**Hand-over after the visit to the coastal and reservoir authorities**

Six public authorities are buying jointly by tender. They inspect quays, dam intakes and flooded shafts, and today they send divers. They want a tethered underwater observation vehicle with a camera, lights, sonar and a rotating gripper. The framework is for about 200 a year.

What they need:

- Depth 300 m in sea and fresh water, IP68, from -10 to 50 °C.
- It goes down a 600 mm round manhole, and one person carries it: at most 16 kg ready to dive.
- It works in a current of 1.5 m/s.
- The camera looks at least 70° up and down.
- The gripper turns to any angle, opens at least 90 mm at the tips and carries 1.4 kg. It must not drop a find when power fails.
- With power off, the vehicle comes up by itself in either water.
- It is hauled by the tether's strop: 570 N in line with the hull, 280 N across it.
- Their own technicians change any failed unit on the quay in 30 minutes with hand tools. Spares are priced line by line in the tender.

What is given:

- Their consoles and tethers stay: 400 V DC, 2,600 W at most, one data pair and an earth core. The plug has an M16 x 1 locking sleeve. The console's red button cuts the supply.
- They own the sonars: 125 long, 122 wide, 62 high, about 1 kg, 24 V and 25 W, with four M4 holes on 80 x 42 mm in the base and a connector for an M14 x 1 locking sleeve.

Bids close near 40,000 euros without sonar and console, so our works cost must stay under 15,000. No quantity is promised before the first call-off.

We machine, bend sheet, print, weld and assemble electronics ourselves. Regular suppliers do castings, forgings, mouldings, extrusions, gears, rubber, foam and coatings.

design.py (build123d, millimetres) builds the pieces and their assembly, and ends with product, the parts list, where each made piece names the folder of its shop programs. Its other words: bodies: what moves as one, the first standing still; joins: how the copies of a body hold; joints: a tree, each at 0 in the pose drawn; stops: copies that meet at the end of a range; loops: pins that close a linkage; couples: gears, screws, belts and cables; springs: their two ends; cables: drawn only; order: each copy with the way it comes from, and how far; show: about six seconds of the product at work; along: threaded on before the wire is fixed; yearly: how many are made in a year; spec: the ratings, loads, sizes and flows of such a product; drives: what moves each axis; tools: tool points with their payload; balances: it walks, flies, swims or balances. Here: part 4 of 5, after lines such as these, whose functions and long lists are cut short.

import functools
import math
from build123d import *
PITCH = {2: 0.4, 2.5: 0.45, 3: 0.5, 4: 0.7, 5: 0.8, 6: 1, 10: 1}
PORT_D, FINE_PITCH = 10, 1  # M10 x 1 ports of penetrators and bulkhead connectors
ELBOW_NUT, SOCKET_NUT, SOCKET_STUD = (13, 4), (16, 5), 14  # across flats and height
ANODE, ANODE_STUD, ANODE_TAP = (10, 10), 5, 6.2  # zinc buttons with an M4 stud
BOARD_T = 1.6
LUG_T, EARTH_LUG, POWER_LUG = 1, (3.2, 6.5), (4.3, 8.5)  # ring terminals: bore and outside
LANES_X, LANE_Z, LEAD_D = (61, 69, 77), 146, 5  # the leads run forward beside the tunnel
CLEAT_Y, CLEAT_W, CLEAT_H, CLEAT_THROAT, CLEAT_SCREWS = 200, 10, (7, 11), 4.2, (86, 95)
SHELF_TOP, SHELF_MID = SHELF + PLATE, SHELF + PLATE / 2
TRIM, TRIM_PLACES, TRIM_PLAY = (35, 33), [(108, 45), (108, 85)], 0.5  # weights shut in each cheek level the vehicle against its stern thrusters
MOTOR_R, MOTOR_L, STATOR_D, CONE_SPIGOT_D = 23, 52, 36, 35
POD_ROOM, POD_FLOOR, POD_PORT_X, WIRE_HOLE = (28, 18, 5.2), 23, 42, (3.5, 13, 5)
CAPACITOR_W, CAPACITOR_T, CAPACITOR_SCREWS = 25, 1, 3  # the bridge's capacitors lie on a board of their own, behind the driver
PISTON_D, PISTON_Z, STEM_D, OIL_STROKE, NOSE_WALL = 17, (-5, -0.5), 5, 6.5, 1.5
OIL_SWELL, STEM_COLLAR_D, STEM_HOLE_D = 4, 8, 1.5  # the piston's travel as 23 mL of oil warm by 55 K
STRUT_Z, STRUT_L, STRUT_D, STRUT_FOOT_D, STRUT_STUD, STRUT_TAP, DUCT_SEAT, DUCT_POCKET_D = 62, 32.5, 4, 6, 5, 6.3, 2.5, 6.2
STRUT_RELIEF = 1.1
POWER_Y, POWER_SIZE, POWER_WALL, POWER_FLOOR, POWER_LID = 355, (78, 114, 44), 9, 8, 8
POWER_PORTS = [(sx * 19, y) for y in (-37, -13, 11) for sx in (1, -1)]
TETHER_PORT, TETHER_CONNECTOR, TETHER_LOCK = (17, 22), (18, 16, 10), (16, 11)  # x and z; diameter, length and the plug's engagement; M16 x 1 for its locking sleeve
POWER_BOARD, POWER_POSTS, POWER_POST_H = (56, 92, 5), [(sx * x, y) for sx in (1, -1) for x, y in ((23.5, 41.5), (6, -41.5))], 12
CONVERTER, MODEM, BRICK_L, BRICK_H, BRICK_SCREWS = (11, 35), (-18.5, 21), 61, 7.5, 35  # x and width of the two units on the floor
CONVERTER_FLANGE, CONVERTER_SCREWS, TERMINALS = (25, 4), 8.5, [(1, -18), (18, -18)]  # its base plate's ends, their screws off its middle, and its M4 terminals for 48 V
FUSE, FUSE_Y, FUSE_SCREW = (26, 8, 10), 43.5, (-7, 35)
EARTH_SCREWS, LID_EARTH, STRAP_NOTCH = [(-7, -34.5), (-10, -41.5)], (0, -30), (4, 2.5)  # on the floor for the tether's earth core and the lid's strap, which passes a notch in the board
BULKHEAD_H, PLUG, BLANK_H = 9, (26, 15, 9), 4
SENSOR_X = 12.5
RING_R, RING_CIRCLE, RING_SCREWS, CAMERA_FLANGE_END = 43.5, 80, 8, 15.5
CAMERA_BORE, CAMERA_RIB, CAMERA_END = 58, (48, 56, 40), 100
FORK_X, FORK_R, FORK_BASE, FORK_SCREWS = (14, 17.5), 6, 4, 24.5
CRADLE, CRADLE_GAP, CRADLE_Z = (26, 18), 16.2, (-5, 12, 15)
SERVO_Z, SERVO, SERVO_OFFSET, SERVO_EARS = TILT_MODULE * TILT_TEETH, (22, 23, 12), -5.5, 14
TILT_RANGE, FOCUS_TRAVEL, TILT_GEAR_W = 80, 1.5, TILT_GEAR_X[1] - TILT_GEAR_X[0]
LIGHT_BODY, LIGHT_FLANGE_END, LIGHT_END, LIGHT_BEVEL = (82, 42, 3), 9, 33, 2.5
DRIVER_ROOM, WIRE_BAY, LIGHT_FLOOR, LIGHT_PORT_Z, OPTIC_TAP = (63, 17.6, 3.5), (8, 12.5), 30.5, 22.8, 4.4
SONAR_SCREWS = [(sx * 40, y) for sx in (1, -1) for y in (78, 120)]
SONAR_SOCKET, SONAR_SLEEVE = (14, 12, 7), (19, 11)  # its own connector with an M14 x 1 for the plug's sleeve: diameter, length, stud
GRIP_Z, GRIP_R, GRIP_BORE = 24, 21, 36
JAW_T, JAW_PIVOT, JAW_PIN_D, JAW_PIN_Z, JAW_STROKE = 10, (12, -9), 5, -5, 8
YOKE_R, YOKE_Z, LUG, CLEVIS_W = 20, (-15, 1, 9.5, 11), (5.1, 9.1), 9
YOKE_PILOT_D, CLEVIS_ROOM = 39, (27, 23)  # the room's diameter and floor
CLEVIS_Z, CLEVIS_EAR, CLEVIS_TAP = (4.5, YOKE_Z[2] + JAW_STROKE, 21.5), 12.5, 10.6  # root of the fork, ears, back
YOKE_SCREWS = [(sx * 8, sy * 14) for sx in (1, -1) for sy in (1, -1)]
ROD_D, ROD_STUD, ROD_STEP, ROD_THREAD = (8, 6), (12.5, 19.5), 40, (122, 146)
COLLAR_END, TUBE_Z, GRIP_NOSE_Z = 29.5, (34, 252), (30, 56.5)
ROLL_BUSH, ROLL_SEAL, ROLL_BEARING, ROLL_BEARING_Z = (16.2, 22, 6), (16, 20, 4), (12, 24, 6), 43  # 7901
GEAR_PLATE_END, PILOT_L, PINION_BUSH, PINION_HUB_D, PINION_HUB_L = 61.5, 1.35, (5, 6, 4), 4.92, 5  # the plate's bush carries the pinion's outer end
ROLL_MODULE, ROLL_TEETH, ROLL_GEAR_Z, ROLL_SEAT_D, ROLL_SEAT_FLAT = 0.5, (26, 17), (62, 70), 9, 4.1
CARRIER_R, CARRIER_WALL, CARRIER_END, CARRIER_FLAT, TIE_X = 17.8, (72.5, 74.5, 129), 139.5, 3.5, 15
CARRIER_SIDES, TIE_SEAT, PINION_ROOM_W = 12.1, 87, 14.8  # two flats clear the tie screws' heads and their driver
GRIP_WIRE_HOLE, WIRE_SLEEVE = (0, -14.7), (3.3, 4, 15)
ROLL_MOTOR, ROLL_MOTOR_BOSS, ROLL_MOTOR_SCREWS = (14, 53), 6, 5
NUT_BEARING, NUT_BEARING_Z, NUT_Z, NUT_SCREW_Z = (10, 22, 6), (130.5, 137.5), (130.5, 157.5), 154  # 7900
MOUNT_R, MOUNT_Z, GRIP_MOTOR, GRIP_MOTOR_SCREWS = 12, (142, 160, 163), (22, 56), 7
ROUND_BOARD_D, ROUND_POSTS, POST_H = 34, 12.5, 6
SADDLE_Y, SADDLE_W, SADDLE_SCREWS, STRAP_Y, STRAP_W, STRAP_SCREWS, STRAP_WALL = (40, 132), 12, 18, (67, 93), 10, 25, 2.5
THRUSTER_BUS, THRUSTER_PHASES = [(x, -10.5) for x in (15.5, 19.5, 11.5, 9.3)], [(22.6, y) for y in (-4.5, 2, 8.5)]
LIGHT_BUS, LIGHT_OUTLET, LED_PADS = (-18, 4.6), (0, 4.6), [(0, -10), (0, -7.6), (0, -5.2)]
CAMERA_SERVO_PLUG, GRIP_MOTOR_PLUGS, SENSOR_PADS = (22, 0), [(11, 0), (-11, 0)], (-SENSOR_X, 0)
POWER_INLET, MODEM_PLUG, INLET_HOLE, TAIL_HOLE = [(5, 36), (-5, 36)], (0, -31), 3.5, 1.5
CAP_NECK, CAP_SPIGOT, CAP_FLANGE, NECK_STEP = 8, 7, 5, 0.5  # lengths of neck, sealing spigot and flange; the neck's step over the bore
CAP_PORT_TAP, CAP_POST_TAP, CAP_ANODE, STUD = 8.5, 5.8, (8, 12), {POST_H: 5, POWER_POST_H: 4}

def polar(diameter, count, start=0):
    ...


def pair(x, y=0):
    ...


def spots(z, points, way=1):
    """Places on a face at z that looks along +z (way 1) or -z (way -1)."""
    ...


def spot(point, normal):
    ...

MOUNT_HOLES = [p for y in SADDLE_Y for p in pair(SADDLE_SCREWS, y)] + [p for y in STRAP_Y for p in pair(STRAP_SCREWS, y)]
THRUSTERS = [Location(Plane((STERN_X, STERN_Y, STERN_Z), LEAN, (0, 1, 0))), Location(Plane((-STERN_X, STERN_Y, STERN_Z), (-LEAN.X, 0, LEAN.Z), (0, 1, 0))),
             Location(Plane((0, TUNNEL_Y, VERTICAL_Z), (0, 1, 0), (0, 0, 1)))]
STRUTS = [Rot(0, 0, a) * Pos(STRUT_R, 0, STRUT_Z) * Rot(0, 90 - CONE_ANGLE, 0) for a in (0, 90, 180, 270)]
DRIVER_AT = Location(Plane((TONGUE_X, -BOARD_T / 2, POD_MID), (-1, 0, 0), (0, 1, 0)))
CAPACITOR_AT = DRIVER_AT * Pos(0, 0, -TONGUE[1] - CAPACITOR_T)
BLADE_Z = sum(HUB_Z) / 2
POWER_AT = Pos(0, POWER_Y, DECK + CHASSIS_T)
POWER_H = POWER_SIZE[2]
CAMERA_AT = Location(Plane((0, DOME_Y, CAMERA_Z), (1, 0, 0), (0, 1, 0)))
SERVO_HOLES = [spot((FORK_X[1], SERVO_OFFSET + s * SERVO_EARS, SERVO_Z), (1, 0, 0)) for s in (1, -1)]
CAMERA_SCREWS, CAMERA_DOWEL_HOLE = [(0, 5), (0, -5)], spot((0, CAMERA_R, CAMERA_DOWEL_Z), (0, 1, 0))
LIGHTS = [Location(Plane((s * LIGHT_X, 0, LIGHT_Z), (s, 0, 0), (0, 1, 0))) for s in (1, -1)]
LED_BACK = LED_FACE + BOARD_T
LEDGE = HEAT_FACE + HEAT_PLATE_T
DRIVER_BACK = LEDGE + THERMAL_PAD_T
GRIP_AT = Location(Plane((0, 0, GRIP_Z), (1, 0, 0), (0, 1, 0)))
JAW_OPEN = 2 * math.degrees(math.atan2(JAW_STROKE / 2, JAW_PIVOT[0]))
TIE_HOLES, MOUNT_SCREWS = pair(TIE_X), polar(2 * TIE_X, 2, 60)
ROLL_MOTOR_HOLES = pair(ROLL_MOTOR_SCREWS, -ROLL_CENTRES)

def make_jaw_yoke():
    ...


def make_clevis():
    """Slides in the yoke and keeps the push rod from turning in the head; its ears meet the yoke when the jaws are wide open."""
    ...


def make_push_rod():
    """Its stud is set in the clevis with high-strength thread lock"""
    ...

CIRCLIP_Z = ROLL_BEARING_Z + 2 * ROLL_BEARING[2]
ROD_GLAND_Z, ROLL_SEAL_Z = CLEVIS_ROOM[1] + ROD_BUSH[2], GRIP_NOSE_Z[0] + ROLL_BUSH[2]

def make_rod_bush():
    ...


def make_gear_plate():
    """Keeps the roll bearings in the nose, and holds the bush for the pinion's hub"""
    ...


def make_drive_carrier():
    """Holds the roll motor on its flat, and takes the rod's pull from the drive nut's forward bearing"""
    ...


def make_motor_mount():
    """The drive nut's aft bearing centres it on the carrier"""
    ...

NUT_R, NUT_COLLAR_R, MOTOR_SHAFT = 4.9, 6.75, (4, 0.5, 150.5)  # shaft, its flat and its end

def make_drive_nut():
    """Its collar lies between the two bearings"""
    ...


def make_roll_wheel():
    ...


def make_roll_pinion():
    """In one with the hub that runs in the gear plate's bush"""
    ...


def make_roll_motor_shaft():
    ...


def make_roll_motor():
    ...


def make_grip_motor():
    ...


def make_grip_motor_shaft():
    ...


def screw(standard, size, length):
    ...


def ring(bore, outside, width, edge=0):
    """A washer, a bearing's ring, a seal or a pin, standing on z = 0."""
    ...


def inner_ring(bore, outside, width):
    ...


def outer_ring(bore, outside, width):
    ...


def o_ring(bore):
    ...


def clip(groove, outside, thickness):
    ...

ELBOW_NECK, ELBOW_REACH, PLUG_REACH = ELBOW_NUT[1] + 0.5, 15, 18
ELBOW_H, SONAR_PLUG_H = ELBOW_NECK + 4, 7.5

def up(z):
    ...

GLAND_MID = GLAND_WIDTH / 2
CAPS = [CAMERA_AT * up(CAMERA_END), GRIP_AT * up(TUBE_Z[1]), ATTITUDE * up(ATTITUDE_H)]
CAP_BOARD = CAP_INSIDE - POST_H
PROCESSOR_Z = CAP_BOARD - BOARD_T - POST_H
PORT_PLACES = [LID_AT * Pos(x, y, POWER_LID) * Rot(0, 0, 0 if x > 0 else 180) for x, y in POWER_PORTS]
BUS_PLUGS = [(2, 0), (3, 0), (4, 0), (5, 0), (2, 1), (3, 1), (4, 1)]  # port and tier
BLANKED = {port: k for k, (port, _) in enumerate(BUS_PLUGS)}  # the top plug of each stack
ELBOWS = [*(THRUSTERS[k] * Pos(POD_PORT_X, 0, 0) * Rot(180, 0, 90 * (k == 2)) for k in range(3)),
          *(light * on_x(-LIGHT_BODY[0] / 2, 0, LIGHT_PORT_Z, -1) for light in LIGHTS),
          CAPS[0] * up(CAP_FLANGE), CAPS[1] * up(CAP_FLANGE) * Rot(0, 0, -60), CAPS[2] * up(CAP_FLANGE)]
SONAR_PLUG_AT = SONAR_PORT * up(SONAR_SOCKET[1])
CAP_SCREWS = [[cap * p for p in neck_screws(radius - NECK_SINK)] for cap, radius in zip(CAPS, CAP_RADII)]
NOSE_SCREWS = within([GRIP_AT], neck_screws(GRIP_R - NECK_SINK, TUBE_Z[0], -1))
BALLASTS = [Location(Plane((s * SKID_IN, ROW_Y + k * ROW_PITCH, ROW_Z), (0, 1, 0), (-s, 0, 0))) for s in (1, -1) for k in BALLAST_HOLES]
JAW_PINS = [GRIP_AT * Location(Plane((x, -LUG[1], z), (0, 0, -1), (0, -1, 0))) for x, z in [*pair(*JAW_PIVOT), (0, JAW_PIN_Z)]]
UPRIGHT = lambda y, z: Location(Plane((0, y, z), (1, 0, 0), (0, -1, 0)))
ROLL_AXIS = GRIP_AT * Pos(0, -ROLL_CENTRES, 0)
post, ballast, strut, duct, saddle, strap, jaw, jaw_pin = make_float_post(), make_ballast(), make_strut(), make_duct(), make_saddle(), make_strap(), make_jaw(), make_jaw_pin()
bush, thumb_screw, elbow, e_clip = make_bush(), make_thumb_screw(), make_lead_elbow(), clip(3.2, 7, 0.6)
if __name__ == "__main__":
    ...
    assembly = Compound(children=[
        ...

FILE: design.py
        GRIP_AT * up(CIRCLIP_Z) * clip(11.5, 15, 1),  # Circlip-1
        GRIP_AT * up(ROLL_GEAR_Z[0]) * Rot(0, 0, -90) * make_roll_wheel(),  # Roll wheel-1
        ROLL_AXIS * up(ROLL_GEAR_Z[0]) * Rot(0, 0, -90) * make_roll_pinion(),  # Roll pinion-1
        GRIP_AT * make_roll_motor(),  # Roll motor-1
        ROLL_AXIS * Rot(0, 0, -90) * make_roll_motor_shaft(),  # Roll motor shaft-1
        *[GRIP_AT * p * screw("ISO7045", 2, 5) for p in spots(CARRIER_WALL[0], ROLL_MOTOR_HOLES, -1)],  # Roll motor screw
        GRIP_AT * make_gear_plate(),  # Gear plate-1
        ROLL_AXIS * up(GRIP_NOSE_Z[1] + 0.1) * ring(*PINION_BUSH, 0.1),  # Pinion bush-1
        GRIP_AT * make_drive_carrier(),  # Drive carrier-1
        GRIP_AT * make_motor_mount(),  # Motor mount-1
        *[GRIP_AT * p * screw("ISO4762", 3, 35) for p in spots(TIE_SEAT, TIE_HOLES)],  # Tie screw
        *[GRIP_AT * p * screw("ISO4762", 3, 8) for p in spots(MOUNT_Z[0], MOUNT_SCREWS)],  # Mount screw
        GRIP_AT * Pos(*GRIP_WIRE_HOLE, CARRIER_WALL[2] - 0.5) * ring(*WIRE_SLEEVE),  # Wire sleeve-1
        GRIP_AT * make_grip_motor(),  # Grip motor-1
        GRIP_AT * make_grip_motor_shaft(),  # Grip motor shaft-1
        *[GRIP_AT * p * screw("ISO7045", 2, 6) for p in spots(MOUNT_Z[1], pair(GRIP_MOTOR_SCREWS), -1)],  # Grip motor screw
        GRIP_AT * make_drive_nut(),  # Drive nut-1
        GRIP_AT * spot((0, MOTOR_SHAFT[0] / 2 - MOTOR_SHAFT[1] + 3, NUT_SCREW_Z), (0, 1, 0)) * screw("ISO4026", 3, 3),  # Set screw-1
        *[GRIP_AT * up(z) * inner_ring(*NUT_BEARING) for z in NUT_BEARING_Z],  # Nut bearing inner
        *[GRIP_AT * up(z) * outer_ring(*NUT_BEARING) for z in NUT_BEARING_Z],  # Nut bearing outer
        GRIP_AT * make_push_rod(),  # Push rod-1
        GRIP_AT * up(ROD_GLAND_Z + GLAND_MID) * o_ring(7.5),  # Rod O-ring-1
        GRIP_AT * up(CLEVIS_ROOM[1]) * make_rod_bush(),  # Rod bush-1
        GRIP_AT * make_clevis(),  # Clevis-1
        GRIP_AT * make_jaw_yoke(),  # Jaw yoke-1
        *[GRIP_AT * p * screw("ISO4762", 3, 16) for p in spots(YOKE_Z[1], YOKE_SCREWS, -1)],  # Yoke screw
        *[GRIP_AT * Rot(0, 0, a) * jaw for a in (0, 180)],  # Jaw
        *[p * jaw_pin for p in JAW_PINS],  # Jaw pin
        *[p * up(-2 * LUG[1] - 0.75) * e_clip for p in JAW_PINS],  # E-clip
        *[UPRIGHT(y, GRIP_Z) * saddle for y in SADDLE_Y],  # Saddle
        *[UPRIGHT(y, GRIP_Z) * strap for y in STRAP_Y],  # Strap
        *[p * screw("ISO10642", 4, 16) for p in spots(SHELF_TOP, MOUNT_HOLES[:4])],  # Saddle screw
        *[p * screw("ISO10642", 4, 20) for p in spots(SHELF_TOP, MOUNT_HOLES[4:])],  # Strap screw
    ])


# ================================================================ the product
def copies(name, first=1, last=None):
    return [f"{name}-{k}" for k in range(first, (last or first) + 1)]


def nth(name, k, each=1):
    """The copies that belong to module k, counted from 0."""
    return copies(name, k * each + 1, (k + 1) * each)


def point(frame, *at):
    return [round(v, 3) for v in (frame * Pos(*at)).position]


def way(frame, *along):
    return [round(v, 5) for v in (frame * Pos(*along)).position - frame.position]


def made(material, finish, *names, **more):
    return {name: {"folder": name.lower().replace(" ", "_"), "material": material, "finish": finish, **more} for name in names}


def bought(what, *names, **more):
    return {name: {"bought": what, **more} for name in names}


def stainless(what, *names, finish="stainless steel"):
    return bought(what, *names, material="stainless steel 316", finish=finish)


def seal(what, *names):
    return bought(what, *names, material="rubber NBR", finish="black rubber")


def thread(male, d, start, end, pitch=None):
    return {"male": male, "d": d, "pitch": pitch or PITCH[d], "from": list(start), "to": list(end)}


def axial(male, d, z0, z1, pitch=None, at=(0, 0)):
    return thread(male, d, (*at, z0), (*at, z1), pitch)


def tapped(places, d, depth):
    return [thread(False, d, point(p, 0, 0, 0), point(p, 0, 0, -depth)) for p in places]


ALUMINIUM, STEEL, ACETAL = "aluminium 6061-T6", "stainless steel 316", "acetal (POM)"
ANODISED, BLACK, DARK_STEEL = "#232428 anodised aluminium", "#2c2d31 plastic", "blackened steel"
THRUSTER_DRIVE = "frameless brushless motor 36 mm, 48 V 450 W 5000 rpm, sensorless"
TILT_DRIVE = "micro servo with potentiometer, 5 V 0.2 N m"
ROLL_DRIVE = "14 mm planetary geared DC motor with encoder, 12 V 3 W, 0.8 N m at 13 rpm, 1 N m peak"
GRIP_DRIVE = "22 mm geared DC motor with encoder, 12 V 14 W, 90:1, 0.9 N m at 120 rpm"
CAMERA_UNIT = "4K camera module with focus motor and encoder, 5 V"
SONAR_UNIT = "multibeam imaging sonar 750 kHz and 1.2 MHz, 24 V 25 W"
ELBOW_UNIT = "adjustable right-angle cable penetrator M10 x 1 with sealing lock nut"
SONAR_PLUG_UNIT = "right-angle plug for the sonar's connector, with M14 x 1 locking sleeve"
SOCKET_THREAD = [axial(True, PORT_D, 2 - POWER_LID, -SOCKET_STUD)]

PIECES = {
    # Closed-cell polyurethane of 290 kg/m3, which crushes at about twice the sea's 3 MPa: 2.2 kg.
    **made("foam", "#f2d43c paint", "Float"),
    **made("HDPE", BLACK, "Frame", "Port skid", "Starboard skid", "Port cheek", "Starboard cheek", "Payload tray", "Lower guard", "Camera clamp"),
    **made(ACETAL, BLACK, "Float post", "Float peg", "Duct", "Lead cleat", "Servo gear", "Roll bush", "Rod bush"),
    **made("brass C360", "#1d1d20 paint", "Tilt wheel"),
    **made(ACETAL, "light grey plastic", "Oil indicator"),
    **made("aluminium 5052-H32", ANODISED, "Stern chassis", "Light bracket"),
    **made(ALUMINIUM, ANODISED, "Thruster housing", "Pod lid", "Thruster nose", "Power housing", "Power lid", "Dome ring", "Camera cradle", "Light housing", "Bezel", "Roll frame", "Jaw yoke", "Jaw", "Saddle", "Strap"),
    **made(ALUMINIUM, ANODISED, "Thruster cone", threads=tapped(STRUTS, 3, STRUT_STUD + 0.8)),
    **made(ALUMINIUM, ANODISED, "Camera housing", "Camera cap", "Attitude housing", "Attitude cap", "Tail cap", "Gripper tube", "Gripper nose"),
    **made(ALUMINIUM, "aluminium", "Heat plate", "Drive carrier", "Motor mount", "Gear plate"),
    **made(ALUMINIUM, "white paint", "Flood reflector"),
    # Shafts, collets, pins and rod are turned from bright-drawn bar, which yields at 380 MPa or more.
    **made(STEEL, "stainless steel", "Ballast", "Trim weight", "Strop eye", "Thruster shaft", "Collet", "Stainless band", "Jaw pin"),
    **made(STEEL, "stainless steel", "Clevis", threads=tapped(spots(CLEVIS_Z[2], [(0, 0)]), ROD_D[1], CLEVIS_TAP)),
    **made(STEEL, DARK_STEEL, "Black band"),
    **made(STEEL, "stainless steel", "Strut", threads=[axial(True, 3, -STRUT_RELIEF, -STRUT_STUD)]),
    **made(STEEL, "stainless steel", "Push rod", threads=[axial(True, ROD_D[1], *ROD_STUD), axial(True, ROD_D[1], *ROD_THREAD)]),
    **made("phosphor bronze", "bronze", "Drive nut", threads=[axial(False, ROD_D[1], NUT_Z[0], ROD_THREAD[1] + 1.5)]),
    **made("alloy steel 42CrMo4", "steel", "Roll wheel", "Roll pinion"),
    **made(STEEL, "stainless steel", "Compensator spring"),  # hard-drawn wire; it stands in sea water
    **made("PA6-GF30", BLACK, "Right propeller", "Left propeller"),
    **made("acrylic", "clear", "Dome"),
    **made("PETG", BLACK, "Camera fork"),
    **made("FR4", "green", "Thruster board", "Capacitor board", "Power board", "Attitude board", "Camera board", "Gripper board", "Light board"),
    **made("FR4", "white", "LED board"),

    # Screws in metal get medium thread lock, which also keeps salt water out of the threads. Those that join the coated pieces of a module seat on masked metal,
    # and so bond its caps, lids, rings and housing to its anode; the power lid has an earth strap as well.
    **stainless("ISO10642 M5x20", "Peg screw"),
    **stainless("ISO10642 M5x25", "Post screw", "Deck screw"),
    **stainless("ISO10642 M4x25", "Power screw"),
    **stainless("ISO10642 M4x20", "Strap screw"),
    **stainless("ISO10642 M4x16", "Attitude screw", "Saddle screw"),
    **stainless("ISO10642 M3x8", "Bezel screw", "Cap screw", finish=DARK_STEEL),
    **stainless("ISO10642 M3x6", "Tube screw", finish=DARK_STEEL),
    **stainless("ISO7380 M5x20", "Skid screw", finish=DARK_STEEL),
    **stainless("ISO7380 M4x12", "Bracket screw"),
    **stainless("ISO7380 M4x10", "Light screw"),
    **stainless("ISO7380 M4x6", "Terminal screw"),
    **stainless("ISO7380 M3x8", "Duct screw", finish=DARK_STEEL),
    **stainless("ISO7380 M6x30", "Anchor bolt"),
    **stainless("ISO4017 M5x30", "Ballast screw"),
    **stainless("ISO4762 M4x25", "Cheek screw", "Clamp screw"),
    **stainless("ISO4762 M4x16", "Sonar screw", "Cleat screw"),
    **stainless("ISO4017 M4x10", "Foot screw"),
    **stainless("ISO4762 M3x35", "Tie screw"),
    **stainless("ISO4762 M3x16", "Yoke screw"),
    **stainless("ISO4762 M3x14", "Lid screw"),
    **stainless("ISO4762 M3x10", "Pod screw", "Fork screw"),
    **stainless("ISO4762 M3x8", "Mount screw", "Converter screw"),
    **stainless("ISO4762 M3x6", "Floor screw"),
    **stainless("ISO4762 M3x5", "Board screw", "Power board screw", "Earth screw"),
    **stainless("ISO4762 M2.5x12", "Ring screw"),
    **stainless("ISO4762 M2.5x10", "Nose screw", "Cone screw"),
    **stainless("ISO7045 M2.5x5", "Gear screw"),
    **stainless("ISO7045 M2x10", "Optic screw"),
    **stainless("ISO7045 M2x6", "Camera screw", "Servo screw", "Grip motor screw"),
    **stainless("ISO7045 M2x5", "Driver screw", "Capacitor screw", "Roll motor screw"),
    **stainless("ISO7045 M2x4", "Light board screw"),
    **stainless("ISO4026 M3x3", "Set screw"),
    **stainless("ISO7040 M6", "Anchor nut", "Propeller nut"),
    **stainless("ISO7089 M2.5", "Gear washer"),
    **stainless("large washer to ISO 7093, 6.4 x 18 x 1.6", "Anchor washer", "Propeller washer"),
    **bought("ring terminal for M3 with toothed face", "Earth lug", material="copper", finish="steel"),
    **bought("ring terminal for M4, 6 mm2", "Power lug", material="copper", finish="steel"),
    **stainless("ISO2338 4x10", "Trunnion"),
    **stainless("ISO2338 4x8", "Camera dowel"),
    **stainless("ISO2338 3x8", "Foot dowel"),
    **bought("thin nut M10 x 1 for bulkhead connectors", "Socket nut", material="brass C360", finish="brass", threads=[axial(False, PORT_D, 0, SOCKET_NUT[1])]),
    **bought("zinc button anode 10 x 10 with M4 stud", "Anode", material="zinc", finish="zinc", threads=[axial(True, 4, 0, -ANODE_STUD)]),
    **stainless("DIN6799 3.2", "E-clip"),
    **bought("circlip DIN 471 12 x 1", "Circlip", material="spring steel", finish=DARK_STEEL, flexible=True),
    **bought("BEARING 698", "Thruster bearing inner", "Thruster bearing outer"),
    **bought("angular-contact ball bearing 7901 A5, 12 x 24 x 6", "Roll bearing inner", "Roll bearing outer", material="bearing steel 100Cr6", finish="steel", grams=5.5),
    **bought("angular-contact ball bearing 7900 A5, 10 x 22 x 6", "Nut bearing inner", "Nut bearing outer", material="bearing steel 100Cr6", finish="steel", grams=4.5),
    **bought("polymer sleeve bush 5 x 6 x 4", "Pinion bush", material=ACETAL, finish="grey plastic"),
    # It drags 0.15 N m at 300 m.
    **bought("spring-energised PTFE rotary seal 16 x 20 x 4, 100 bar", "Roll seal", material="PTFE", flexible=True, finish="dark grey plastic"),
    **bought("silicone grommet sleeve 3.3 x 4, 15 long", "Wire sleeve", material="silicone", finish="grey rubber"),
    **seal("ORING 33.5x1.5", "Nose O-ring", "Cap O-ring", "Gripper O-ring"),
    **seal("ORING 32.5x1.5", "Cone O-ring"),
    **seal("ORING 14x1.5", "Piston O-ring"),
    **seal("ORING 7.5x1.5", "Rod O-ring"),
    **seal("ORING 55.5x1.5", "Camera O-ring"),
    **seal("ORING 65x1.5", "Dome O-ring"),
    **seal("ORING 71x1.5", "Dome cushion"),
    **seal("NBR O-ring 29 x 1.5, laid in its groove", "Pod O-ring"),
    **seal("NBR O-ring 58 x 1.5, laid in its groove", "Window O-ring"),
    **seal("NBR O-ring 98 x 1.5, laid in its groove", "Power O-ring"),
    **seal("spring-loaded pressure lip seal 8 x 16 x 7, 5 bar", "Shaft seal"),
    **bought("flanged polymer bush 4 x 5.5", "Tilt bush", material=ACETAL, finish="grey plastic"),
    **bought("thumb screw M5 x 15 with plastic knob", "Thumb screw", finish="black plastic", grams=6, threads=[axial(True, 5, 0, -15)]),
    **bought("hexagon standoff M3 x 6, male and female", "Standoff", material="brass C360", finish="brass", threads=[axial(True, 3, 0, -STUD[POST_H]), axial(False, 3, POST_H, POST_H - 4.5)]),
    **bought("hexagon standoff M3 x 12, male and female", "Long standoff", material="brass C360", finish="brass", threads=[axial(True, 3, 0, -STUD[POWER_POST_H]), axial(False, 3, POWER_POST_H, POWER_POST_H - 4.5)]),
    **bought("sealing plug M5 with bonded seal", "Oil plug", material=STEEL, finish="stainless steel", threads=[axial(True, 5, 0, -5.5)]),
    **bought("pressure sensor 40 bar, I2C, M5 with bonded seal", "Depth sensor", material=STEEL, finish="stainless steel", threads=[axial(True, 5, 0, -5.5)]),
    **bought(ELBOW_UNIT, "Lead elbow", finish="black plastic", grams=14, threads=[axial(True, PORT_D, ELBOW_NECK, -7)]),
    **bought(ELBOW_UNIT, "Elbow nut", finish=DARK_STEEL, grams=3, threads=[axial(False, PORT_D, 0, ELBOW_NUT[1])]),
    **bought("wet-mateable bulkhead connector, 9 pins, M10 x 1 with face seal", "Network socket", finish="black plastic", grams=14, threads=SOCKET_THREAD),
    **bought("wet-mateable bulkhead connector, 5 pins 20 A, M10 x 1 with face seal", "Bus socket", finish="black plastic", grams=14, threads=SOCKET_THREAD),
    **bought("wet-mateable tether connector, 8 pins 600 V, M10 x 1 with face seal, threaded for the plug's locking sleeve", "Tether connector", finish="black plastic", grams=24, threads=[axial(True, PORT_D, 0, -7)]),
    **bought(SONAR_PLUG_UNIT, "Sonar plug", finish="black plastic", grams=6),
    **bought(SONAR_PLUG_UNIT, "Plug sleeve", finish="black plastic", grams=2, threads=[axial(False, SONAR_SOCKET[0], 3 - SONAR_SLEEVE[1], 1, FINE_PITCH)]),
    **bought("wet-mateable right-angle plug, 9 pins", "Network plug", finish="black plastic", grams=5),
    **bought("wet-mateable stacking plug, 5 pins 20 A", "Bus plug", finish="black plastic", grams=5),
    **bought("wet-mateable blanking plug, 5 pins", "Blanking plug", finish="black plastic", grams=2),
    **bought("fuse holder with 5 x 20 ceramic fuse, T 8 A 400 V DC", "Tether fuse", finish="black plastic", grams=5),
    **bought("isolated bus converter 400 V to 48 V, 65 A, on an aluminium base plate, with M4 terminals", "Bus converter", finish="black plastic", grams=68,
             threads=tapped(spots(BRICK_H, TERMINALS), 4, 6.2)),
    **bought("tether modem and Ethernet switch module 12 V 3 W", "Tether modem", finish="aluminium", grams=25),
    **bought("video processor module with 1 TB store, 5 V 4 W", "Video processor", finish="green", grams=25),
    **bought(THRUSTER_DRIVE, "Thruster stator", finish="copper", grams=145),
    **bought(THRUSTER_DRIVE, "Thruster rotor", finish="steel", grams=75),
    **bought(CAMERA_UNIT, "Camera module", finish="black plastic", grams=16, threads=tapped(spots(CRADLE_Z[1], CAMERA_SCREWS), 2, 4)),
    **bought(CAMERA_UNIT, "Lens", finish="#3a3d46 plastic", grams=6),
    **bought(TILT_DRIVE, "Tilt servo", finish="black plastic", grams=12, threads=tapped([p * up(FORK_X[0] - FORK_X[1]) for p in SERVO_HOLES], 2, 2.5)),
    **bought(TILT_DRIVE, "Servo shaft", finish="brass", grams=1, threads=tapped(spots(TILT_GEAR_W - 0.2, [(0, 0)]), 2.5, 5.5)),
    **bought(ROLL_DRIVE, "Roll motor", finish="steel", grams=42, threads=tapped(spots(CARRIER_WALL[1], ROLL_MOTOR_HOLES, -1), 2, 4)),
    **bought(ROLL_DRIVE, "Roll motor shaft", finish="steel", grams=1),
    **bought(GRIP_DRIVE, "Grip motor", finish="steel", grams=95, threads=tapped(spots(MOUNT_Z[2], pair(GRIP_MOTOR_SCREWS), -1), 2, 4)),
    **bought(GRIP_DRIVE, "Grip motor shaft", finish="steel", grams=2),
    **bought("toughened glass window 73 x 35 x 5, ground to 0.1", "Light window", material="glass", finish="clear"),
    **bought("die-cut silicone gasket 73 x 35 x 1, 40 Shore A", "Window gasket", material="silicone", finish="black rubber"),
    **bought("self-adhesive soft thermal gap pad 50 x 9 x 1, 3 W/mK", "Gap pad", material="silicone", finish="grey rubber"),
    **bought("die-cut soft thermal gap pad 34 x 60 x 0.5, 6 W/mK, one face adhesive", "Converter thermal pad", material="silicone", finish="grey rubber"),
    **bought("die-cut thermal pad 0.25 thick, 3 W/mK", "LED thermal pad", "Driver thermal pad", material="silicone", finish="grey rubber"),
    **bought("12-cell spot lens array", "Spot optic", material="PC", finish="#55575c plastic"),
    **bought(SONAR_UNIT, "Sonar body", finish="#1f56e0 paint", grams=870, threads=tapped(spots(SHELF_TOP, SONAR_SCREWS, -1), 4, 8)),
    **bought(SONAR_UNIT, "Sonar socket", finish="stainless steel", grams=10, threads=[axial(True, SONAR_SOCKET[0], SONAR_SOCKET[1], 2, FINE_PITCH)]),
    **bought(SONAR_UNIT, "Sonar boot", finish="#1d1d20 plastic", grams=90),
    **bought(SONAR_UNIT, "Sonar receiver", finish="#1d1d20 plastic", grams=10),
}

SIDES = ("port", "starboard", "vertical")
PROPELLERS = ["Left propeller-1", "Right propeller-1", "Right propeller-2"]
BANDS = ["Black band-1", "Stainless band-1", "Stainless band-2"]
BODIES = {
    "hull": ["Frame-1"],
    **{f"{side} rotor": [*(f"{name}-{k + 1}" for name in ("Thruster shaft", "Thruster rotor", "Collet", "Propeller washer", "Propeller nut")), *nth("Thruster bearing inner", k, 3), PROPELLERS[k], BANDS[k]]
       for k, side in enumerate(SIDES)},
    **{f"{side} piston": [*nth("Oil indicator", k), *nth("Piston O-ring", k)] for k, side in enumerate(SIDES)},
    "cradle": ["Camera cradle-1", "Camera module-1", "Tilt wheel-1", "Trunnion-1", *copies("Camera screw", 1, 2)],
    "lens": ["Lens-1"],
    "servo output": ["Servo shaft-1", "Servo gear-1", "Gear washer-1", "Gear screw-1"],
    "head": ["Roll frame-1", "Rod O-ring-1", "Rod bush-1", "Circlip-1", "Roll wheel-1", "Jaw yoke-1", *copies("Roll bearing inner", 1, 2), *copies("Yoke screw", 1, 4), *copies("Jaw pin", 1, 2), *copies("E-clip", 1, 2)],
    "pinion": ["Roll motor shaft-1", "Roll pinion-1"],
    "nut": ["Drive nut-1", "Grip motor shaft-1", "Set screw-1", *copies("Nut bearing inner", 1, 2)],
    "rod": ["Push rod-1", "Clevis-1", "Jaw pin-3", "E-clip-3"],
    "port jaw": ["Jaw-1"],
    "starboard jaw": ["Jaw-2"],
}

JOINS = [
    # The collets are slit tapers, which the propeller nuts shut along the axis
    *(join for k in (1, 2, 3) for join in (
        [f"Thruster stator-{k}", f"Thruster housing-{k}", "glue"], [f"Thruster rotor-{k}", f"Thruster shaft-{k}", "glue"],
        [f"Shaft seal-{k}", f"Thruster cone-{k}", "press"], [f"Collet-{k}", f"Thruster shaft-{k}", "clamp"],
        *([ring_, f"Thruster shaft-{k}", "press"] for ring_ in nth("Thruster bearing inner", k - 1, 3)),
        *([ring_, f"Thruster cone-{k}", "press"] for ring_ in nth("Thruster bearing outer", k - 1, 3)[1:]))),
    *([f"Tilt bush-{k}", "Camera fork-1", "press"] for k in (1, 2)),
    ["Tilt wheel-1", "Camera cradle-1", "press"], ["Trunnion-1", "Camera cradle-1", "press"],
    *([f"Foot dowel-{k}", "Stern chassis-1", "press"] for k in (1, 2)),
    # Wet-mate plugs grip by their rubber pins, and come out by hand once the float is off
    *([f"Network plug-{k}", f"Network socket-{k}", "press"] for k in (1, 2)), ["Sonar plug-1", "Sonar socket-1", "press"],
    *([f"Bus plug-{k + 1}", f"Bus plug-{port - 1}" if tier else f"Bus socket-{port - 1}", "press"] for k, (port, tier) in enumerate(BUS_PLUGS)),
    *([f"Blanking plug-{n + 1}", f"Bus plug-{k + 1}", "press"] for n, k in enumerate(BLANKED.values())),
    # Flats carry the roll gears' torque; retaining compound keeps the gears on.
    ["Roll wheel-1", "Roll frame-1", "glue"], ["Roll pinion-1", "Roll motor shaft-1", "glue"],
    ["Roll bush-1", "Gripper nose-1", "press"], ["Rod bush-1", "Roll frame-1", "press"], ["Pinion bush-1", "Gear plate-1", "press"], ["Wire sleeve-1", "Drive carrier-1", "glue"],
    ["Gap pad-1", "Power lid-1", "glue"], ["Converter thermal pad-1", "Power housing-1", "glue"],  # by their adhesive faces
    *([f"Nut bearing inner-{k}", "Drive nut-1", "press"] for k in (1, 2)),
]

AFT, FORE, UP, DOWN, PORT, STARBOARD = [0, 1, 0], [0, -1, 0], [0, 0, 1], [0, 0, -1], [1, 0, 0], [-1, 0, 0]
GRIP_TURN = 360 * JAW_STROKE / PITCH[ROD_D[1]]
JOINTS = [
    *({"name": f"{side} propeller", "type": "hinge", "on": "hull", "moves": f"{side} rotor", "at": point(t, 0, 0, BLADE_Z), "axis": way(t, 0, 0, 1)} for side, t in zip(SIDES, THRUSTERS)),
    *({"name": f"{side} oil indicator", "type": "slide", "on": "hull", "moves": f"{side} piston", "at": point(t, 0, 0, PISTON_Z[0]), "axis": way(t, 0, 0, 1), "range": [-OIL_SWELL, OIL_STROKE], "holds_by": "load"}
      for side, t in zip(SIDES, THRUSTERS)),
    {"name": "camera tilt", "type": "hinge", "on": "hull", "moves": "cradle", "at": point(CAMERA_AT, 0, 0, 0), "axis": STARBOARD, "range": [-TILT_RANGE, TILT_RANGE]},
    {"name": "servo output", "type": "hinge", "on": "hull", "moves": "servo output", "at": point(CAMERA_AT, FORK_X[1], 0, SERVO_Z), "axis": STARBOARD},
    {"name": "camera focus", "type": "slide", "on": "cradle", "moves": "lens", "at": point(CAMERA_AT, 0, 0, -10), "axis": FORE, "range": [0, FOCUS_TRAVEL]},
    {"name": "gripper roll", "type": "hinge", "on": "hull", "moves": "head", "at": point(GRIP_AT, 0, 0, ROLL_BEARING_Z), "axis": AFT},
    {"name": "roll pinion", "type": "hinge", "on": "hull", "moves": "pinion", "at": point(ROLL_AXIS, 0, 0, CARRIER_WALL[1]), "axis": AFT},
    {"name": "push rod", "type": "slide", "on": "head", "moves": "rod", "at": point(GRIP_AT, 0, 0, ROD_GLAND_Z), "axis": FORE, "range": [0, JAW_STROKE]},
    # The nut's bearings sit in the tube, but its turn against the head works the jaws: while the head rolls, the grip motor keeps pace
    {"name": "grip", "type": "hinge", "on": "head", "moves": "nut", "at": point(GRIP_AT, 0, 0, NUT_BEARING_Z[1]), "axis": AFT, "range": [0, GRIP_TURN]},
    *({"name": f"{side} jaw", "type": "hinge", "on": "head", "moves": f"{side} jaw", "at": point(GRIP_AT, s * JAW_PIVOT[0], 0, JAW_PIVOT[1]), "axis": [0, 0, s], "range": [0, round(JAW_OPEN, 2)]}
      for side, s in (("port", 1), ("starboard", -1))),
]


def put(names, side=None, travel=30, **more):
    step = {"put": [names] if isinstance(names, str) else names}
    return {**step, "from": side, "travel": travel, **more} if side else {**step, **more}


def group(name, *steps):
    return {"group": name, "steps": list(steps)}


def stretched(name):
    return put(name, in_place="opened")


def bearing(kind, k, side, travel):
    return put([f"{kind} bearing inner-{k}", f"{kind} bearing outer-{k}"], side, travel)


def elbow_step(n):
    return put([f"Lead elbow-{n}", f"Elbow nut-{n}"], way(ELBOWS[n - 1], 0, 0, 1), 12)


def radial_screws(name, places, first=1):
    return [put(f"{name}-{k}", way(p, 0, 0, 1), 12) for k, p in enumerate(places, first)]


def thruster_steps(k):
    t, n = THRUSTERS[k], k + 1
    aft, fore, pod, lid_side = way(t, 0, 0, 1), way(t, 0, 0, -1), way(t, 1, 0, 0), way(t, 0, 1, 0)
    return [
        group(f"rotor {n}", put(f"Thruster shaft-{n}"), put(f"Thruster rotor-{n}", fore, 50), bearing("Thruster", 3 * k + 1, fore, 12)),
        group(f"piston {n}", put(f"Oil indicator-{n}"), stretched(f"Piston O-ring-{n}")),
        group(f"nose {n}", put(f"Thruster nose-{n}"), stretched(f"Nose O-ring-{n}"), put(f"Compensator spring-{n}", aft), put(f"@piston {n}", aft, 40)),
        group(f"cone {n}", put(f"Thruster cone-{n}"), stretched(f"Cone O-ring-{n}"), bearing("Thruster", 3 * k + 3, fore, 15), bearing("Thruster", 3 * k + 2, fore, 10),
              put(f"@rotor {n}", fore, 50), put(f"Shaft seal-{n}", aft, 25)),
        group(f"lid {n}", put(f"Pod lid-{n}"), put(f"Thruster board-{n}", lid_side, 20), put(nth("Driver screw", k, 2), lid_side, 20),
              put(f"Capacitor board-{n}", way(t, 0, -1, 0), 20), put(nth("Capacitor screw", k, 2), way(t, 0, -1, 0), 20)),
        group(f"thruster {n}", put(f"Thruster housing-{n}"), put(f"Thruster stator-{n}", fore, 55), elbow_step(n), put(f"Pod O-ring-{n}", pod, 10), put(f"@lid {n}", pod, 45),
              put(nth("Pod screw", k, 2), pod, 20), put(f"@nose {n}", fore, 15), put(nth("Nose screw", k, 4), fore, 25), put(f"@cone {n}", aft, 55),
              put(nth("Cone screw", k, 4), aft, 50), put(f"Oil plug-{n}", aft, 15), put(f"Anode-{n}", aft, 15),
              *(put(f"Strut-{4 * k + j + 1}", way(t * s, 0, 0, 1), 12) for j, s in enumerate(STRUTS) if k < 2)),
        group(f"propeller {n}", put(f"Collet-{n}"), put(BANDS[k], aft, 35), put(PROPELLERS[k], aft, 35), put(f"Propeller washer-{n}", aft, 15)),
    ]


def mount_thruster(k):
    t, n = THRUSTERS[k], k + 1
    aft = way(t, 0, 0, 1)
    steps = [put(f"@thruster {n}", path=[[0, 6, 0], way(t, -25, 0, 0), [0, 0, -110]] if k < 2 else [[0, -5, 0], [0, 0, 110]]), put(nth("Foot screw", k, 2), way(t, 1, 0, 0), 20)]
    if k < 2:
        steps += [put(f"Duct-{n}", path=[[0, 14, 0], [0, 0, -14], [0, 60, 0]]), *(put(f"Duct screw-{4 * k + j + 1}", way(t * s, 0, 0, 1), 12) for j, s in enumerate(STRUTS))]
    return [*steps, put(f"@propeller {n}", aft, 45), put(f"Propeller nut-{n}", aft, 15)]


def ballast_steps():
    """Each stack comes up from below with its screw in it, and takes an open spanner from there."""
    for n, place in enumerate(BALLASTS, 1):
        inward = way(place, 0, 0, 1)
        yield group(f"stack {n}", put(f"Ballast-{2 * n - 1}"), put(f"Ballast-{2 * n}", inward, 15), put(f"Ballast screw-{n}", inward, 40))
        yield put(f"@stack {n}", path=[way(place, 0, 0, 11.5), [0, 0, -50]])


def light_steps(k):
    n = k + 1
    return [
        group(f"light engine {n}", put(f"Heat plate-{n}"), put(f"LED thermal pad-{n}", FORE, 10), put(f"LED board-{n}", FORE, 10),
              put(f"Driver thermal pad-{n}", AFT, 10), put(f"Light board-{n}", AFT, 10), put(nth("Light board screw", k, 2), AFT, 10)),
        # The elbow's tail hangs out of the mouth, is plugged into the engine there, and folds in behind it.
        group(f"light {n}", put(f"Light housing-{n}"), elbow_step(4 + k), put(f"Anode-{8 + k}", AFT, 12), put(f"@light engine {n}", FORE),
              put([f"Flood reflector-{n}", f"Spot optic-{n}"], FORE, 15), put(nth("Optic screw", k, 8), FORE, 20), put(f"Window O-ring-{n}", FORE, 12), put(f"Light window-{n}", FORE, 12),
              put(f"Window gasket-{n}", FORE, 10), put(f"Bezel-{n}", FORE, 10), put(nth("Bezel screw", k, 4), FORE, 15), put(f"Light bracket-{n}", DOWN), put(f"Light screw-{2 * k + 1}", PORT, 20), put(f"Light screw-{2 * k + 2}", STARBOARD, 20)),
    ]


CAMERA_STEPS = [
    group("cradle", put("Camera cradle-1"), put(["Camera module-1", "Lens-1"], FORE), put(copies("Camera screw", 1, 2), AFT, 12)),
    group("tilt head", put("Camera fork-1"), put(["Tilt servo-1", "Servo shaft-1"], path=[[-9.5, 0, 0], [0, 0, 50]]), put(copies("Servo screw", 1, 2), PORT, 15),
          put("Tilt bush-1", path=[[-6, 0, 0], [0, -20, 0]]), put("Tilt bush-2", path=[[6, 0, 0], [0, -20, 0]]), put("@cradle", FORE),
          put("Tilt wheel-1", PORT, 25), put("Trunnion-1", STARBOARD, 25), put("Servo gear-1", PORT, 12), put("Gear washer-1", PORT, 12), put("Gear screw-1", PORT, 12)),
    group("camera back", put("Camera cap-1"), stretched("Camera O-ring-1"), elbow_step(6), put("Anode-4", AFT, 12), put(copies("Standoff", 1, 4), FORE, 10), put("Camera board-1", FORE, 10),
          put(copies("Standoff", 9, 12), FORE, 10), put("Video processor-1", FORE, 10), put(copies("Board screw", 1, 4), FORE, 15)),
    # The leads of servo and camera hang out of the open back, and are plugged in before the cap is pushed home.
    group("camera", put("Camera housing-1"), put("@tilt head", FORE, 50), put(copies("Fork screw", 1, 2), FORE, 70), put("@camera back", AFT, 45), *radial_screws("Cap screw", CAP_SCREWS[0]),
          put("Dome O-ring-1", FORE, 45), put("Dome-1", FORE, 40), put("Dome cushion-1", FORE, 45),
          put("Dome ring-1", FORE, 50), put(copies("Ring screw", 1, RING_SCREWS), FORE, 55)),
]
ATTITUDE_STEPS = [
    group("attitude top", put("Attitude cap-1"), stretched("Cap O-ring-2"), elbow_step(8), put(["Depth sensor-1", "Anode-6"], UP, 15), put(copies("Standoff", 7, 8), DOWN, 10), put("Attitude board-1", DOWN, 10),
          put(copies("Board screw", 7, 8), DOWN, 10)),
    group("attitude module", put("Attitude housing-1"), put("@attitude top", UP), *radial_screws("Cap screw", CAP_SCREWS[2], 7)),
]

POWER_STEPS = [
    group("power top", put("Power lid-1"), put([*copies("Network socket", 1, 2), *copies("Bus socket", 1, 4)], UP, 20), put(copies("Socket nut", 1, 6), DOWN, 15), put("Anode-7", UP, 15),
          put("Earth lug-3", DOWN, 10), put("Earth screw-3", DOWN, 10), put(copies("Long standoff", 1, 4), DOWN, 10), put("Gap pad-1", DOWN, 10), put("Power board-1", DOWN, 10), put(copies("Power board screw", 1, 4), DOWN, 10)),
    # The board comes with its two 48 V leads. With the lid lying beside the housing, they and the earth strap are screwed on and the modem is plugged in; the fuse is changed so too.
    group("power module", put("Power housing-1"), put("Converter thermal pad-1", UP, 45), put(["Bus converter-1", "Tether modem-1", "Tether fuse-1", *copies("Earth lug", 1, 2)], UP, 45),
          put([*copies("Converter screw", 1, 4), *copies("Floor screw", 1, 3), *copies("Earth screw", 1, 2)], UP, 45), put("Tether connector-1", AFT, 12),
          put(copies("Power lug", 1, 2), UP, 35), put(copies("Terminal screw", 1, 2), UP, 40),
          put("Power O-ring-1", UP, 10), put("@power top", UP), put(copies("Lid screw", 1, 8), UP)),
]
GRIPPER_STEPS = [
    group("roll frame", put("Roll frame-1"), put("Rod O-ring-1", FORE, 25), put("Rod bush-1", FORE, 25)),
    group("push rod", put("Push rod-1"), put("Clevis-1", FORE, 15)),
    group("gear plate", put("Gear plate-1"), put("Pinion bush-1", AFT, 10)),
    group("drive nut", put("Drive nut-1"), bearing("Nut", 1, FORE, 12), bearing("Nut", 2, AFT, 25)),
    group("carrier", put("Drive carrier-1"), put(["Roll motor-1", "Roll motor shaft-1"], path=[[0, 0, 25]]), put(copies("Roll motor screw", 1, 2), FORE, 20), put("Roll pinion-1", FORE, 15),
          put("@drive nut", AFT, 15)),
    group("grip motor", put("Motor mount-1"), put(["Grip motor-1", "Grip motor shaft-1"], AFT, 20), put(copies("Grip motor screw", 1, 2), FORE, 35)),
    group("tail", put("Tail cap-1"), stretched("Cap O-ring-1"), elbow_step(7), put("Anode-5", AFT, 12), put(copies("Standoff", 5, 6), FORE, 10), put("Gripper board-1", FORE, 10), put(copies("Board screw", 5, 6), FORE, 10)),
    group("gripper", put("Gripper nose-1"), stretched("Gripper O-ring-1"), put("Roll seal-1", FORE, 15), put("Roll bush-1", FORE, 10), bearing("Roll", 1, AFT, 20), bearing("Roll", 2, AFT, 15), put("@roll frame", FORE, 45),
          stretched("Circlip-1"), put("@gear plate", AFT, 20), put("Roll wheel-1", AFT, 12), put("@carrier", AFT, 20), put(copies("Tie screw", 1, 2), AFT, 40), put("@grip motor", AFT, 25),
          put(copies("Mount screw", 1, 2), AFT, 12), put("Wire sleeve-1", AFT, 20), put("Set screw-1", DOWN, 22), put("@push rod", FORE, 145), put("Gripper tube-1", AFT, 195), *radial_screws("Tube screw", NOSE_SCREWS), put("@tail", AFT),
          *radial_screws("Cap screw", CAP_SCREWS[1], 4), put("Jaw yoke-1", FORE, 25), put(copies("Yoke screw", 1, 4), FORE, 35),
          put("Jaw-1", PORT, 35), put("Jaw-2", STARBOARD, 35), put(copies("Jaw pin", 1, 3), UP, 35), put("E-clip-1", AFT, 4), put("E-clip-2", AFT, 4), put("E-clip-3", AFT, 4)),
    group("payload", put("Payload tray-1"), put(copies("Saddle", 1, 2), DOWN, 15), put(copies("Saddle screw", 1, 4), UP, 20), put("@gripper", DOWN), put(copies("Strap", 1, 2), DOWN, 50),
          put(copies("Strap screw", 1, 4), UP, 25), put(["Sonar body-1", "Sonar boot-1", "Sonar receiver-1", "Sonar socket-1"], UP, 15), put(copies("Sonar screw", 1, 4), DOWN, 55),
          put(["Sonar plug-1", "Plug sleeve-1"], AFT, 12)),
]
ORDER = [
    *(step for k in range(3) for step in thruster_steps(k)), *light_steps(0), *light_steps(1), *CAMERA_STEPS, *ATTITUDE_STEPS, *POWER_STEPS, *GRIPPER_STEPS,
    group("chassis", put("Stern chassis-1"), put(copies("Foot dowel", 1, 2), FORE, 12)),
    put("Frame-1"), put(["@light 1", "@light 2"], UP), put(copies("Bracket screw", 1, 4), UP, 60), put("@attitude module", UP), put(copies("Attitude screw", 1, 2), DOWN),
    put("Camera dowel-1", UP, 70), put("@camera", UP, 70), put("Camera clamp-1", UP, 80), put(copies("Clamp screw", 1, 2), UP, 80), put(copies("Float post", 1, 3), UP, 60), put(copies("Post screw", 1, 3), DOWN),
    put(copies("Float peg", 1, 2), UP), put(copies("Peg screw", 1, 2), DOWN), put(copies("Lead cleat", 1, 2), UP), put(copies("Cleat screw", 1, 4), UP),
    put("@chassis", UP, 110), put("Strop eye-1", UP, 110), put(copies("Anchor bolt", 1, 2), UP, 110), put(copies("Anchor washer", 1, 2), DOWN, 20), put(copies("Anchor nut", 1, 2), DOWN, 20),
    *(step for k in range(3) for step in mount_thruster(k)),
    put("@power module", UP, 120), put(copies("Power screw", 1, 4), DOWN, 80),
    put(["Port skid-1", "Starboard skid-1"], DOWN, 80), put(copies("Deck screw", 1, 8), UP, 120),
    *(group(f"{side} cheek", put(f"{side.title()} cheek-1"), put(nth("Trim weight", k, len(TRIM_PLACES)), UP, 35)) for k, side in enumerate(SIDES[:2])),
    put(["@port cheek", "@starboard cheek"], DOWN, 140), put(copies("Deck screw", 9, 10), UP, 120), put(copies("Cheek screw", 1, 4), DOWN, 140),
    put("Lower guard-1", DOWN, 65), put("@payload", FORE, 310), put(copies("Skid screw", 1, 4), PORT), put(copies("Skid screw", 5, 8), STARBOARD),
    put([*copies("Network plug", 1, 2), *copies("Bus plug", 1, 4)], UP, 50), put(copies("Bus plug", 5, 7), UP, 50), put(copies("Blanking plug", 1, 4), UP, 50),
    put("Float-1", UP, 130), put(copies("Thumb screw", 1, 3), UP), *ballast_steps(),
]


LEAD_ENDS = [*(p * up(ELBOW_H) for p in ELBOWS), SONAR_PLUG_AT * up(SONAR_PLUG_H)]


def lead(plug, end, *via):
    """From a plug on the power module through the rooms under the float to a module's elbow, or to the sonar's plug."""
    start = PORT_PLACES[plug[0]] * up(BULKHEAD_H + (plug[1] + 0.5) * PLUG[2])
    return {"d": LEAD_D, "finish": "black rubber", "through": [["hull", point(start, PLUG_REACH, 0, 0), way(start, 1, 0, 0)], *(["hull", list(p)] for p in via),
                                                         ["hull", point(LEAD_ENDS[end], ELBOW_REACH, 0, 0), way(LEAD_ENDS[end], -1, 0, 0)]]}


def mirrored(points):
    return [(-x, y, z) for x, y, z in points]


def wire(frame, d, colour, *points, last="hull"):
    bodies = ["hull"] * (len(points) - 1) + [last]
    return {"d": d, "finish": f"{colour} plastic", "through": [[body, point(frame, *p)] for body, p in zip(bodies, points)]}


def cores(frame, d, step, colours, *points):
    """A motor's two leads side by side, with its signal lead."""
    return [wire(frame, d, colour, *(tuple(Vector(p) + Vector(step) * k) for p in points)) for k, colour in enumerate(colours, -1)]


def bight(x, y, z, radius, *angles):
    """Points of a loop of spare wire that lies flat at y."""
    return [(x + radius * math.cos(math.radians(a)), y, z + radius * math.sin(math.radians(a))) for a in angles]


def thruster_wires(t):
    """Supply and signal tails from the penetrator, and the three phases through the pod's floor, each with a loop that lets the board be soldered outside the pod."""
    pads = [point(DRIVER_AT, x, y, BOARD_T) for x, y in THRUSTER_BUS[:3] + THRUSTER_PHASES]
    hole_y, hole_z, _ = WIRE_HOLE
    tails = [wire(t, d, colour, (POD_PORT_X + dx, 2.6, 7), (POD_PORT_X + dx, 3.4, 10), *bight(39, 4.9, 24, radius, -35, 20, 90, 160), (pad[0] - 4, 4.4, pad[2] + 3), pad)
             for d, colour, dx, radius, pad in zip((1.9, 1.9, 1.2), ("red", "black", "grey"), (0, 2, -2), (8.2, 10.3, 6.4), pads)]
    phases = [wire(t, 1.9, colour, (STATOR_D / 2 - 2.3, y, z), (STATOR_D / 2, y, z), (POD_FLOOR - 1, y, z), (POD_FLOOR + 5, y + 1.2, z + 0.4), *bight(45, 7, 22, radius, -90, -30, 30, 90),
                   (pad[0] + 3.5, 5, pad[2] + (22 + radius - pad[2]) / 3), pad)
              for colour, pad, radius, y, z in zip(("yellow", "green", "blue"), pads[3:], (6.2, 8.3, 10.4), (hole_y - 1.1, hole_y + 1.1, hole_y), (hole_z + 0.7, hole_z + 0.7, hole_z - 1.3))]
    links = [wire(t, 1.4, colour, point(DRIVER_AT, *at, 0), point(CAPACITOR_AT, *at, CAPACITOR_T)) for colour, at in zip(("red", "black"), THRUSTER_BUS)]
    return tails + phases + links


def light_wires(light):
    """The elbow's tail is 90 long, and reaches 60 out of the housing's mouth; it lies in a loop on the room's floor, behind the driver's parts."""
    top, (_, pad_y), floor = DRIVER_BACK + BOARD_T + 3, LED_PADS[1], LIGHT_FLOOR - 1.5
    loop = [(-20, -6.5), (-6, -6.8), (6, -6.8), (11, -4.8), (13, 0), (11, 4.8), (6, 6.8), (-6, 6.6)]
    return [wire(light, 2.2, "grey", (7 - LIGHT_BODY[0] / 2, 0, LIGHT_PORT_Z), (-30.5, -1, LIGHT_PORT_Z + 0.7), (-26, -4, floor - 2), *((*p, floor) for p in loop), (-13, 5.5, floor - 0.5), (-17, 4.8, floor - 3),
                 (*LIGHT_BUS, top)),
            wire(light, 1.5, "red", (*LIGHT_OUTLET, top), (0, 7.5, top + 1.5), (0, 9.8, top - 1.5), (0, 9.7, LEDGE - 0.5), (0, -pad_y, LED_BACK))]


def cap_tail(cap):
    return wire(cap, 3, "grey", (0, 0, CAP_FLANGE - 7), (0, 0, CAP_BOARD))


def round_tube(radius, *places):
    """Points between the grip motor and the tube, each by its angle and its distance aft of the motor's end."""
    return [(*polar(2 * radius, 1, angle)[0], GRIP_MOTOR_END + z) for angle, z in places]


def tether_tail(colour, dx, dz, *points):
    return wire(POWER_AT, 2, colour, (TETHER_PORT[0] + dx, POWER_SIZE[1] / 2 - 7, TETHER_PORT[1] + dz), *points)


CAMERA_TOP, GRIP_TOP = CAMERA_END + CAP_BOARD - BOARD_T, TUBE_Z[1] + CAP_BOARD - BOARD_T
LID_Z, BRICK_TOP, FUSE_TOP = POWER_H - POWER_POST_H, POWER_FLOOR + BRICK_H, POWER_FLOOR + FUSE[2]
CONVERTER_X, MODEM_X, GRIP_MOTOR_END = CONVERTER[0], MODEM[0], MOUNT_Z[2] + GRIP_MOTOR[1]
WIRES = [
    *(w for t in THRUSTERS for w in thruster_wires(t)), *(w for light in LIGHTS for w in light_wires(light)), *(cap_tail(cap) for cap in CAPS),
    wire(CAPS[2], 1.5, "grey", (-SENSOR_X, 0, CAP_FLANGE - 5.5), (*SENSOR_PADS, CAP_BOARD)),
    # The leads of camera, servo and gripper motors have loops, so that they are plugged with the cap out; the camera's has a second one for the tilt.
    wire(CAMERA_AT, 0.5, "orange", (-3, -5, CAMERA_END + PROCESSOR_Z - 7), (1, -5, 62.5), (19, -5, 62.5), (22, -5, 60), (19, -5, 57.5), (2, -4, 56), (-5, -2, 47), (-8, 4, 41), (-9, 13, 37), (-9, 12, 32),
         (-9, -9, 30), (-9, -11, 25), (-6, -3, 21), (-3, 0, CRADLE_Z[2]), last="cradle"),
    *cores(CAMERA_AT, 0.9, (0, 1, 0), ("brown", "red", "orange"), (*CAMERA_SERVO_PLUG, CAMERA_TOP - 6), (21, 1, 67), (14, 4, 62.7), (-12, 5, 62.7), (-19, 5, 65), (-24.5, 5, 62), (-19, 5, 58),
           (-8, 5, 57), (1, 4, 51), (5, 1, 42), (5, -3, SERVO_Z + SERVO[2] / 2)),
    *(wire(GRIP_AT, 1.2, colour, (GRIP_MOTOR_PLUGS[0][0], -1.3 * k, GRIP_TOP - 3), *round_tube(14.5 + 1.3 * k, (5, 4), (15, -8), (25, -16), (45, -20), (65, -15), (72, -4)), (3 + 1.3 * k, 8, GRIP_MOTOR_END + 4),
           (1.3 * k, 5, GRIP_MOTOR_END)) for k, colour in enumerate(("red", "grey", "black"), -1)),
    *(wire(GRIP_AT, 1, colour, (GRIP_MOTOR_PLUGS[1][0], 1.05 * k, GRIP_TOP - 3), *round_tube(14.5 + 1.2 * k, (178, 2), (160, -14), (125, -26), (90, -32), (45, -37), (0, -42), (-45, -48), (-80, -58)),
           *((1.05 * k, GRIP_WIRE_HOLE[1], z) for z in (MOUNT_Z[0] + 8, MOUNT_Z[0] + 3, CARRIER_WALL[2] + 1, CARRIER_WALL[1] + ROLL_MOTOR[1]))) for k, colour in enumerate(("red", "grey", "black"), -1)),
    *(wire(POWER_AT, 3, "grey", (x, y, POWER_H + POWER_LID - SOCKET_STUD), (x, y, LID_Z)) for x, y in POWER_PORTS),
    tether_tail("red", -3, -1, (TETHER_PORT[0] - 3.5, 46, FUSE_TOP + 2), (11, FUSE_Y, FUSE_TOP)),
    wire(POWER_AT, 2, "red", (-11, FUSE_Y, FUSE_TOP), (-9, 41, FUSE_TOP + 2), (0, 33, FUSE_TOP), (3, 27, BRICK_TOP + 2), (CONVERTER_X - 6, 24, BRICK_TOP)),
    tether_tail("black", 3, -1, (TETHER_PORT[0] + 3, 44, TETHER_PORT[1] - 1), (CONVERTER_X + 10, 33, BRICK_TOP + 3.5), (CONVERTER_X + 10, 24, BRICK_TOP)),
    tether_tail("grey", -2, 2, (TETHER_PORT[0] - 4, 45, TETHER_PORT[1] + 2), (MODEM_X + 4, 33, BRICK_TOP + 6), (MODEM_X, 24, BRICK_TOP)),
    tether_tail("green", 2, 2, (TETHER_PORT[0] + 4, 43, TETHER_PORT[1] + 1), (26.5, 30, BRICK_TOP + 3), (27.5, 10, BRICK_TOP + 1.5), (27.5, -24, BRICK_TOP + 1.5), (26, -36, BRICK_TOP + 1),
                (19, -41, BRICK_TOP - 1), (3, -41, BRICK_TOP - 2), (-3.5, -39.5, POWER_FLOOR + 4), (EARTH_SCREWS[0][0] + 2, EARTH_SCREWS[0][1] - 2.4, POWER_FLOOR + LUG_T)),
    # All that runs between floor and lid lies in a service loop, so that the lid lifts 90 and is laid beside the housing: the 48 V leads, the modem's lead and the lid's earth strap.
    wire(POWER_AT, 4, "red", (*POWER_INLET[0], LID_Z - BOARD_T), (8, 33, 24.5), (18, 22, 22), (24, 4, 21), (24, -22, 20.5), (19, -37, 20), (4, -42, 20), (-11, -39, 20), (-18, -30, 21), (-14, -20, 20),
         (TERMINALS[0][0] - POWER_LUG[1] / 2, TERMINALS[0][1], BRICK_TOP + 2)),
    wire(POWER_AT, 4, "black", (*POWER_INLET[1], LID_Z - BOARD_T), (-9, 33, 25), (-20, 23, 24), (-25, 4, 24.5), (-25, -24, 24.5), (-19, -38, 24.5), (-4, -43, 24.5), (10, -41, 24.5), (17, -33, 23.5),
         (TERMINALS[1][0], TERMINALS[1][1] - POWER_LUG[1] / 2, BRICK_TOP + 2)),
    wire(POWER_AT, 3, "blue", (MODEM_X - 5, -24, BRICK_TOP), (MODEM_X - 4, -16, BRICK_TOP + 2.5), (MODEM_X - 2, 4, BRICK_TOP + 2.5), (-14, 16, BRICK_TOP + 2.5), (-2, 20, BRICK_TOP + 3), (11, 16, BRICK_TOP + 3),
         (18, 5, BRICK_TOP + 2.5), (17, -7, BRICK_TOP + 2.5), (10.5, -15, BRICK_TOP + 3.5), (7, -25, BRICK_TOP + 5.5), (*MODEM_PLUG, LID_Z - BOARD_T - 3)),
    wire(POWER_AT, 2, "green", (EARTH_SCREWS[1][0] + 2.8, EARTH_SCREWS[1][1] - 1.4, POWER_FLOOR + LUG_T), (2, -45, 10), (17, -45, 10), (23.5, -43.5, 13.5), (18, -45.5, 17), (0, -46, 16.5), (-16, -45.5, 16),
         (-23, -44, 21), (-20, -45, 27), (-11, -46, 28), (-3, -46.3, 28.3), (0, -46, LID_Z), (0, -44, 38.5), (0, -38, POWER_H - 2), (LID_EARTH[0], LID_EARTH[1] - 3, POWER_H - LUG_T)),
]


LANES = [[(x, 287, 156), *((x, y, LANE_Z) for y in (262, 235, CLEAT_Y + CLEAT_W, CLEAT_Y - CLEAT_W, 178))] for x in LANES_X]
INNER_LANE = [(55, 311, 202), (61, 300, 180), *LANES[0]]
MIDDLE_LANE = [(54, 356, 212), (57, 335, 209), (67, 314, 199), (69, 301, 178), *LANES[1]]
OUTER_LANE = [(60, 336, 216), (74, 318, 203), (77, 303, 180), *LANES[2]]
TO_LIGHT, TO_THRUSTER = [(72, 120, 158), (68, 85, 168), (62.5, 60, 170)], [(54, 337, 203), (63, 333, 182)]
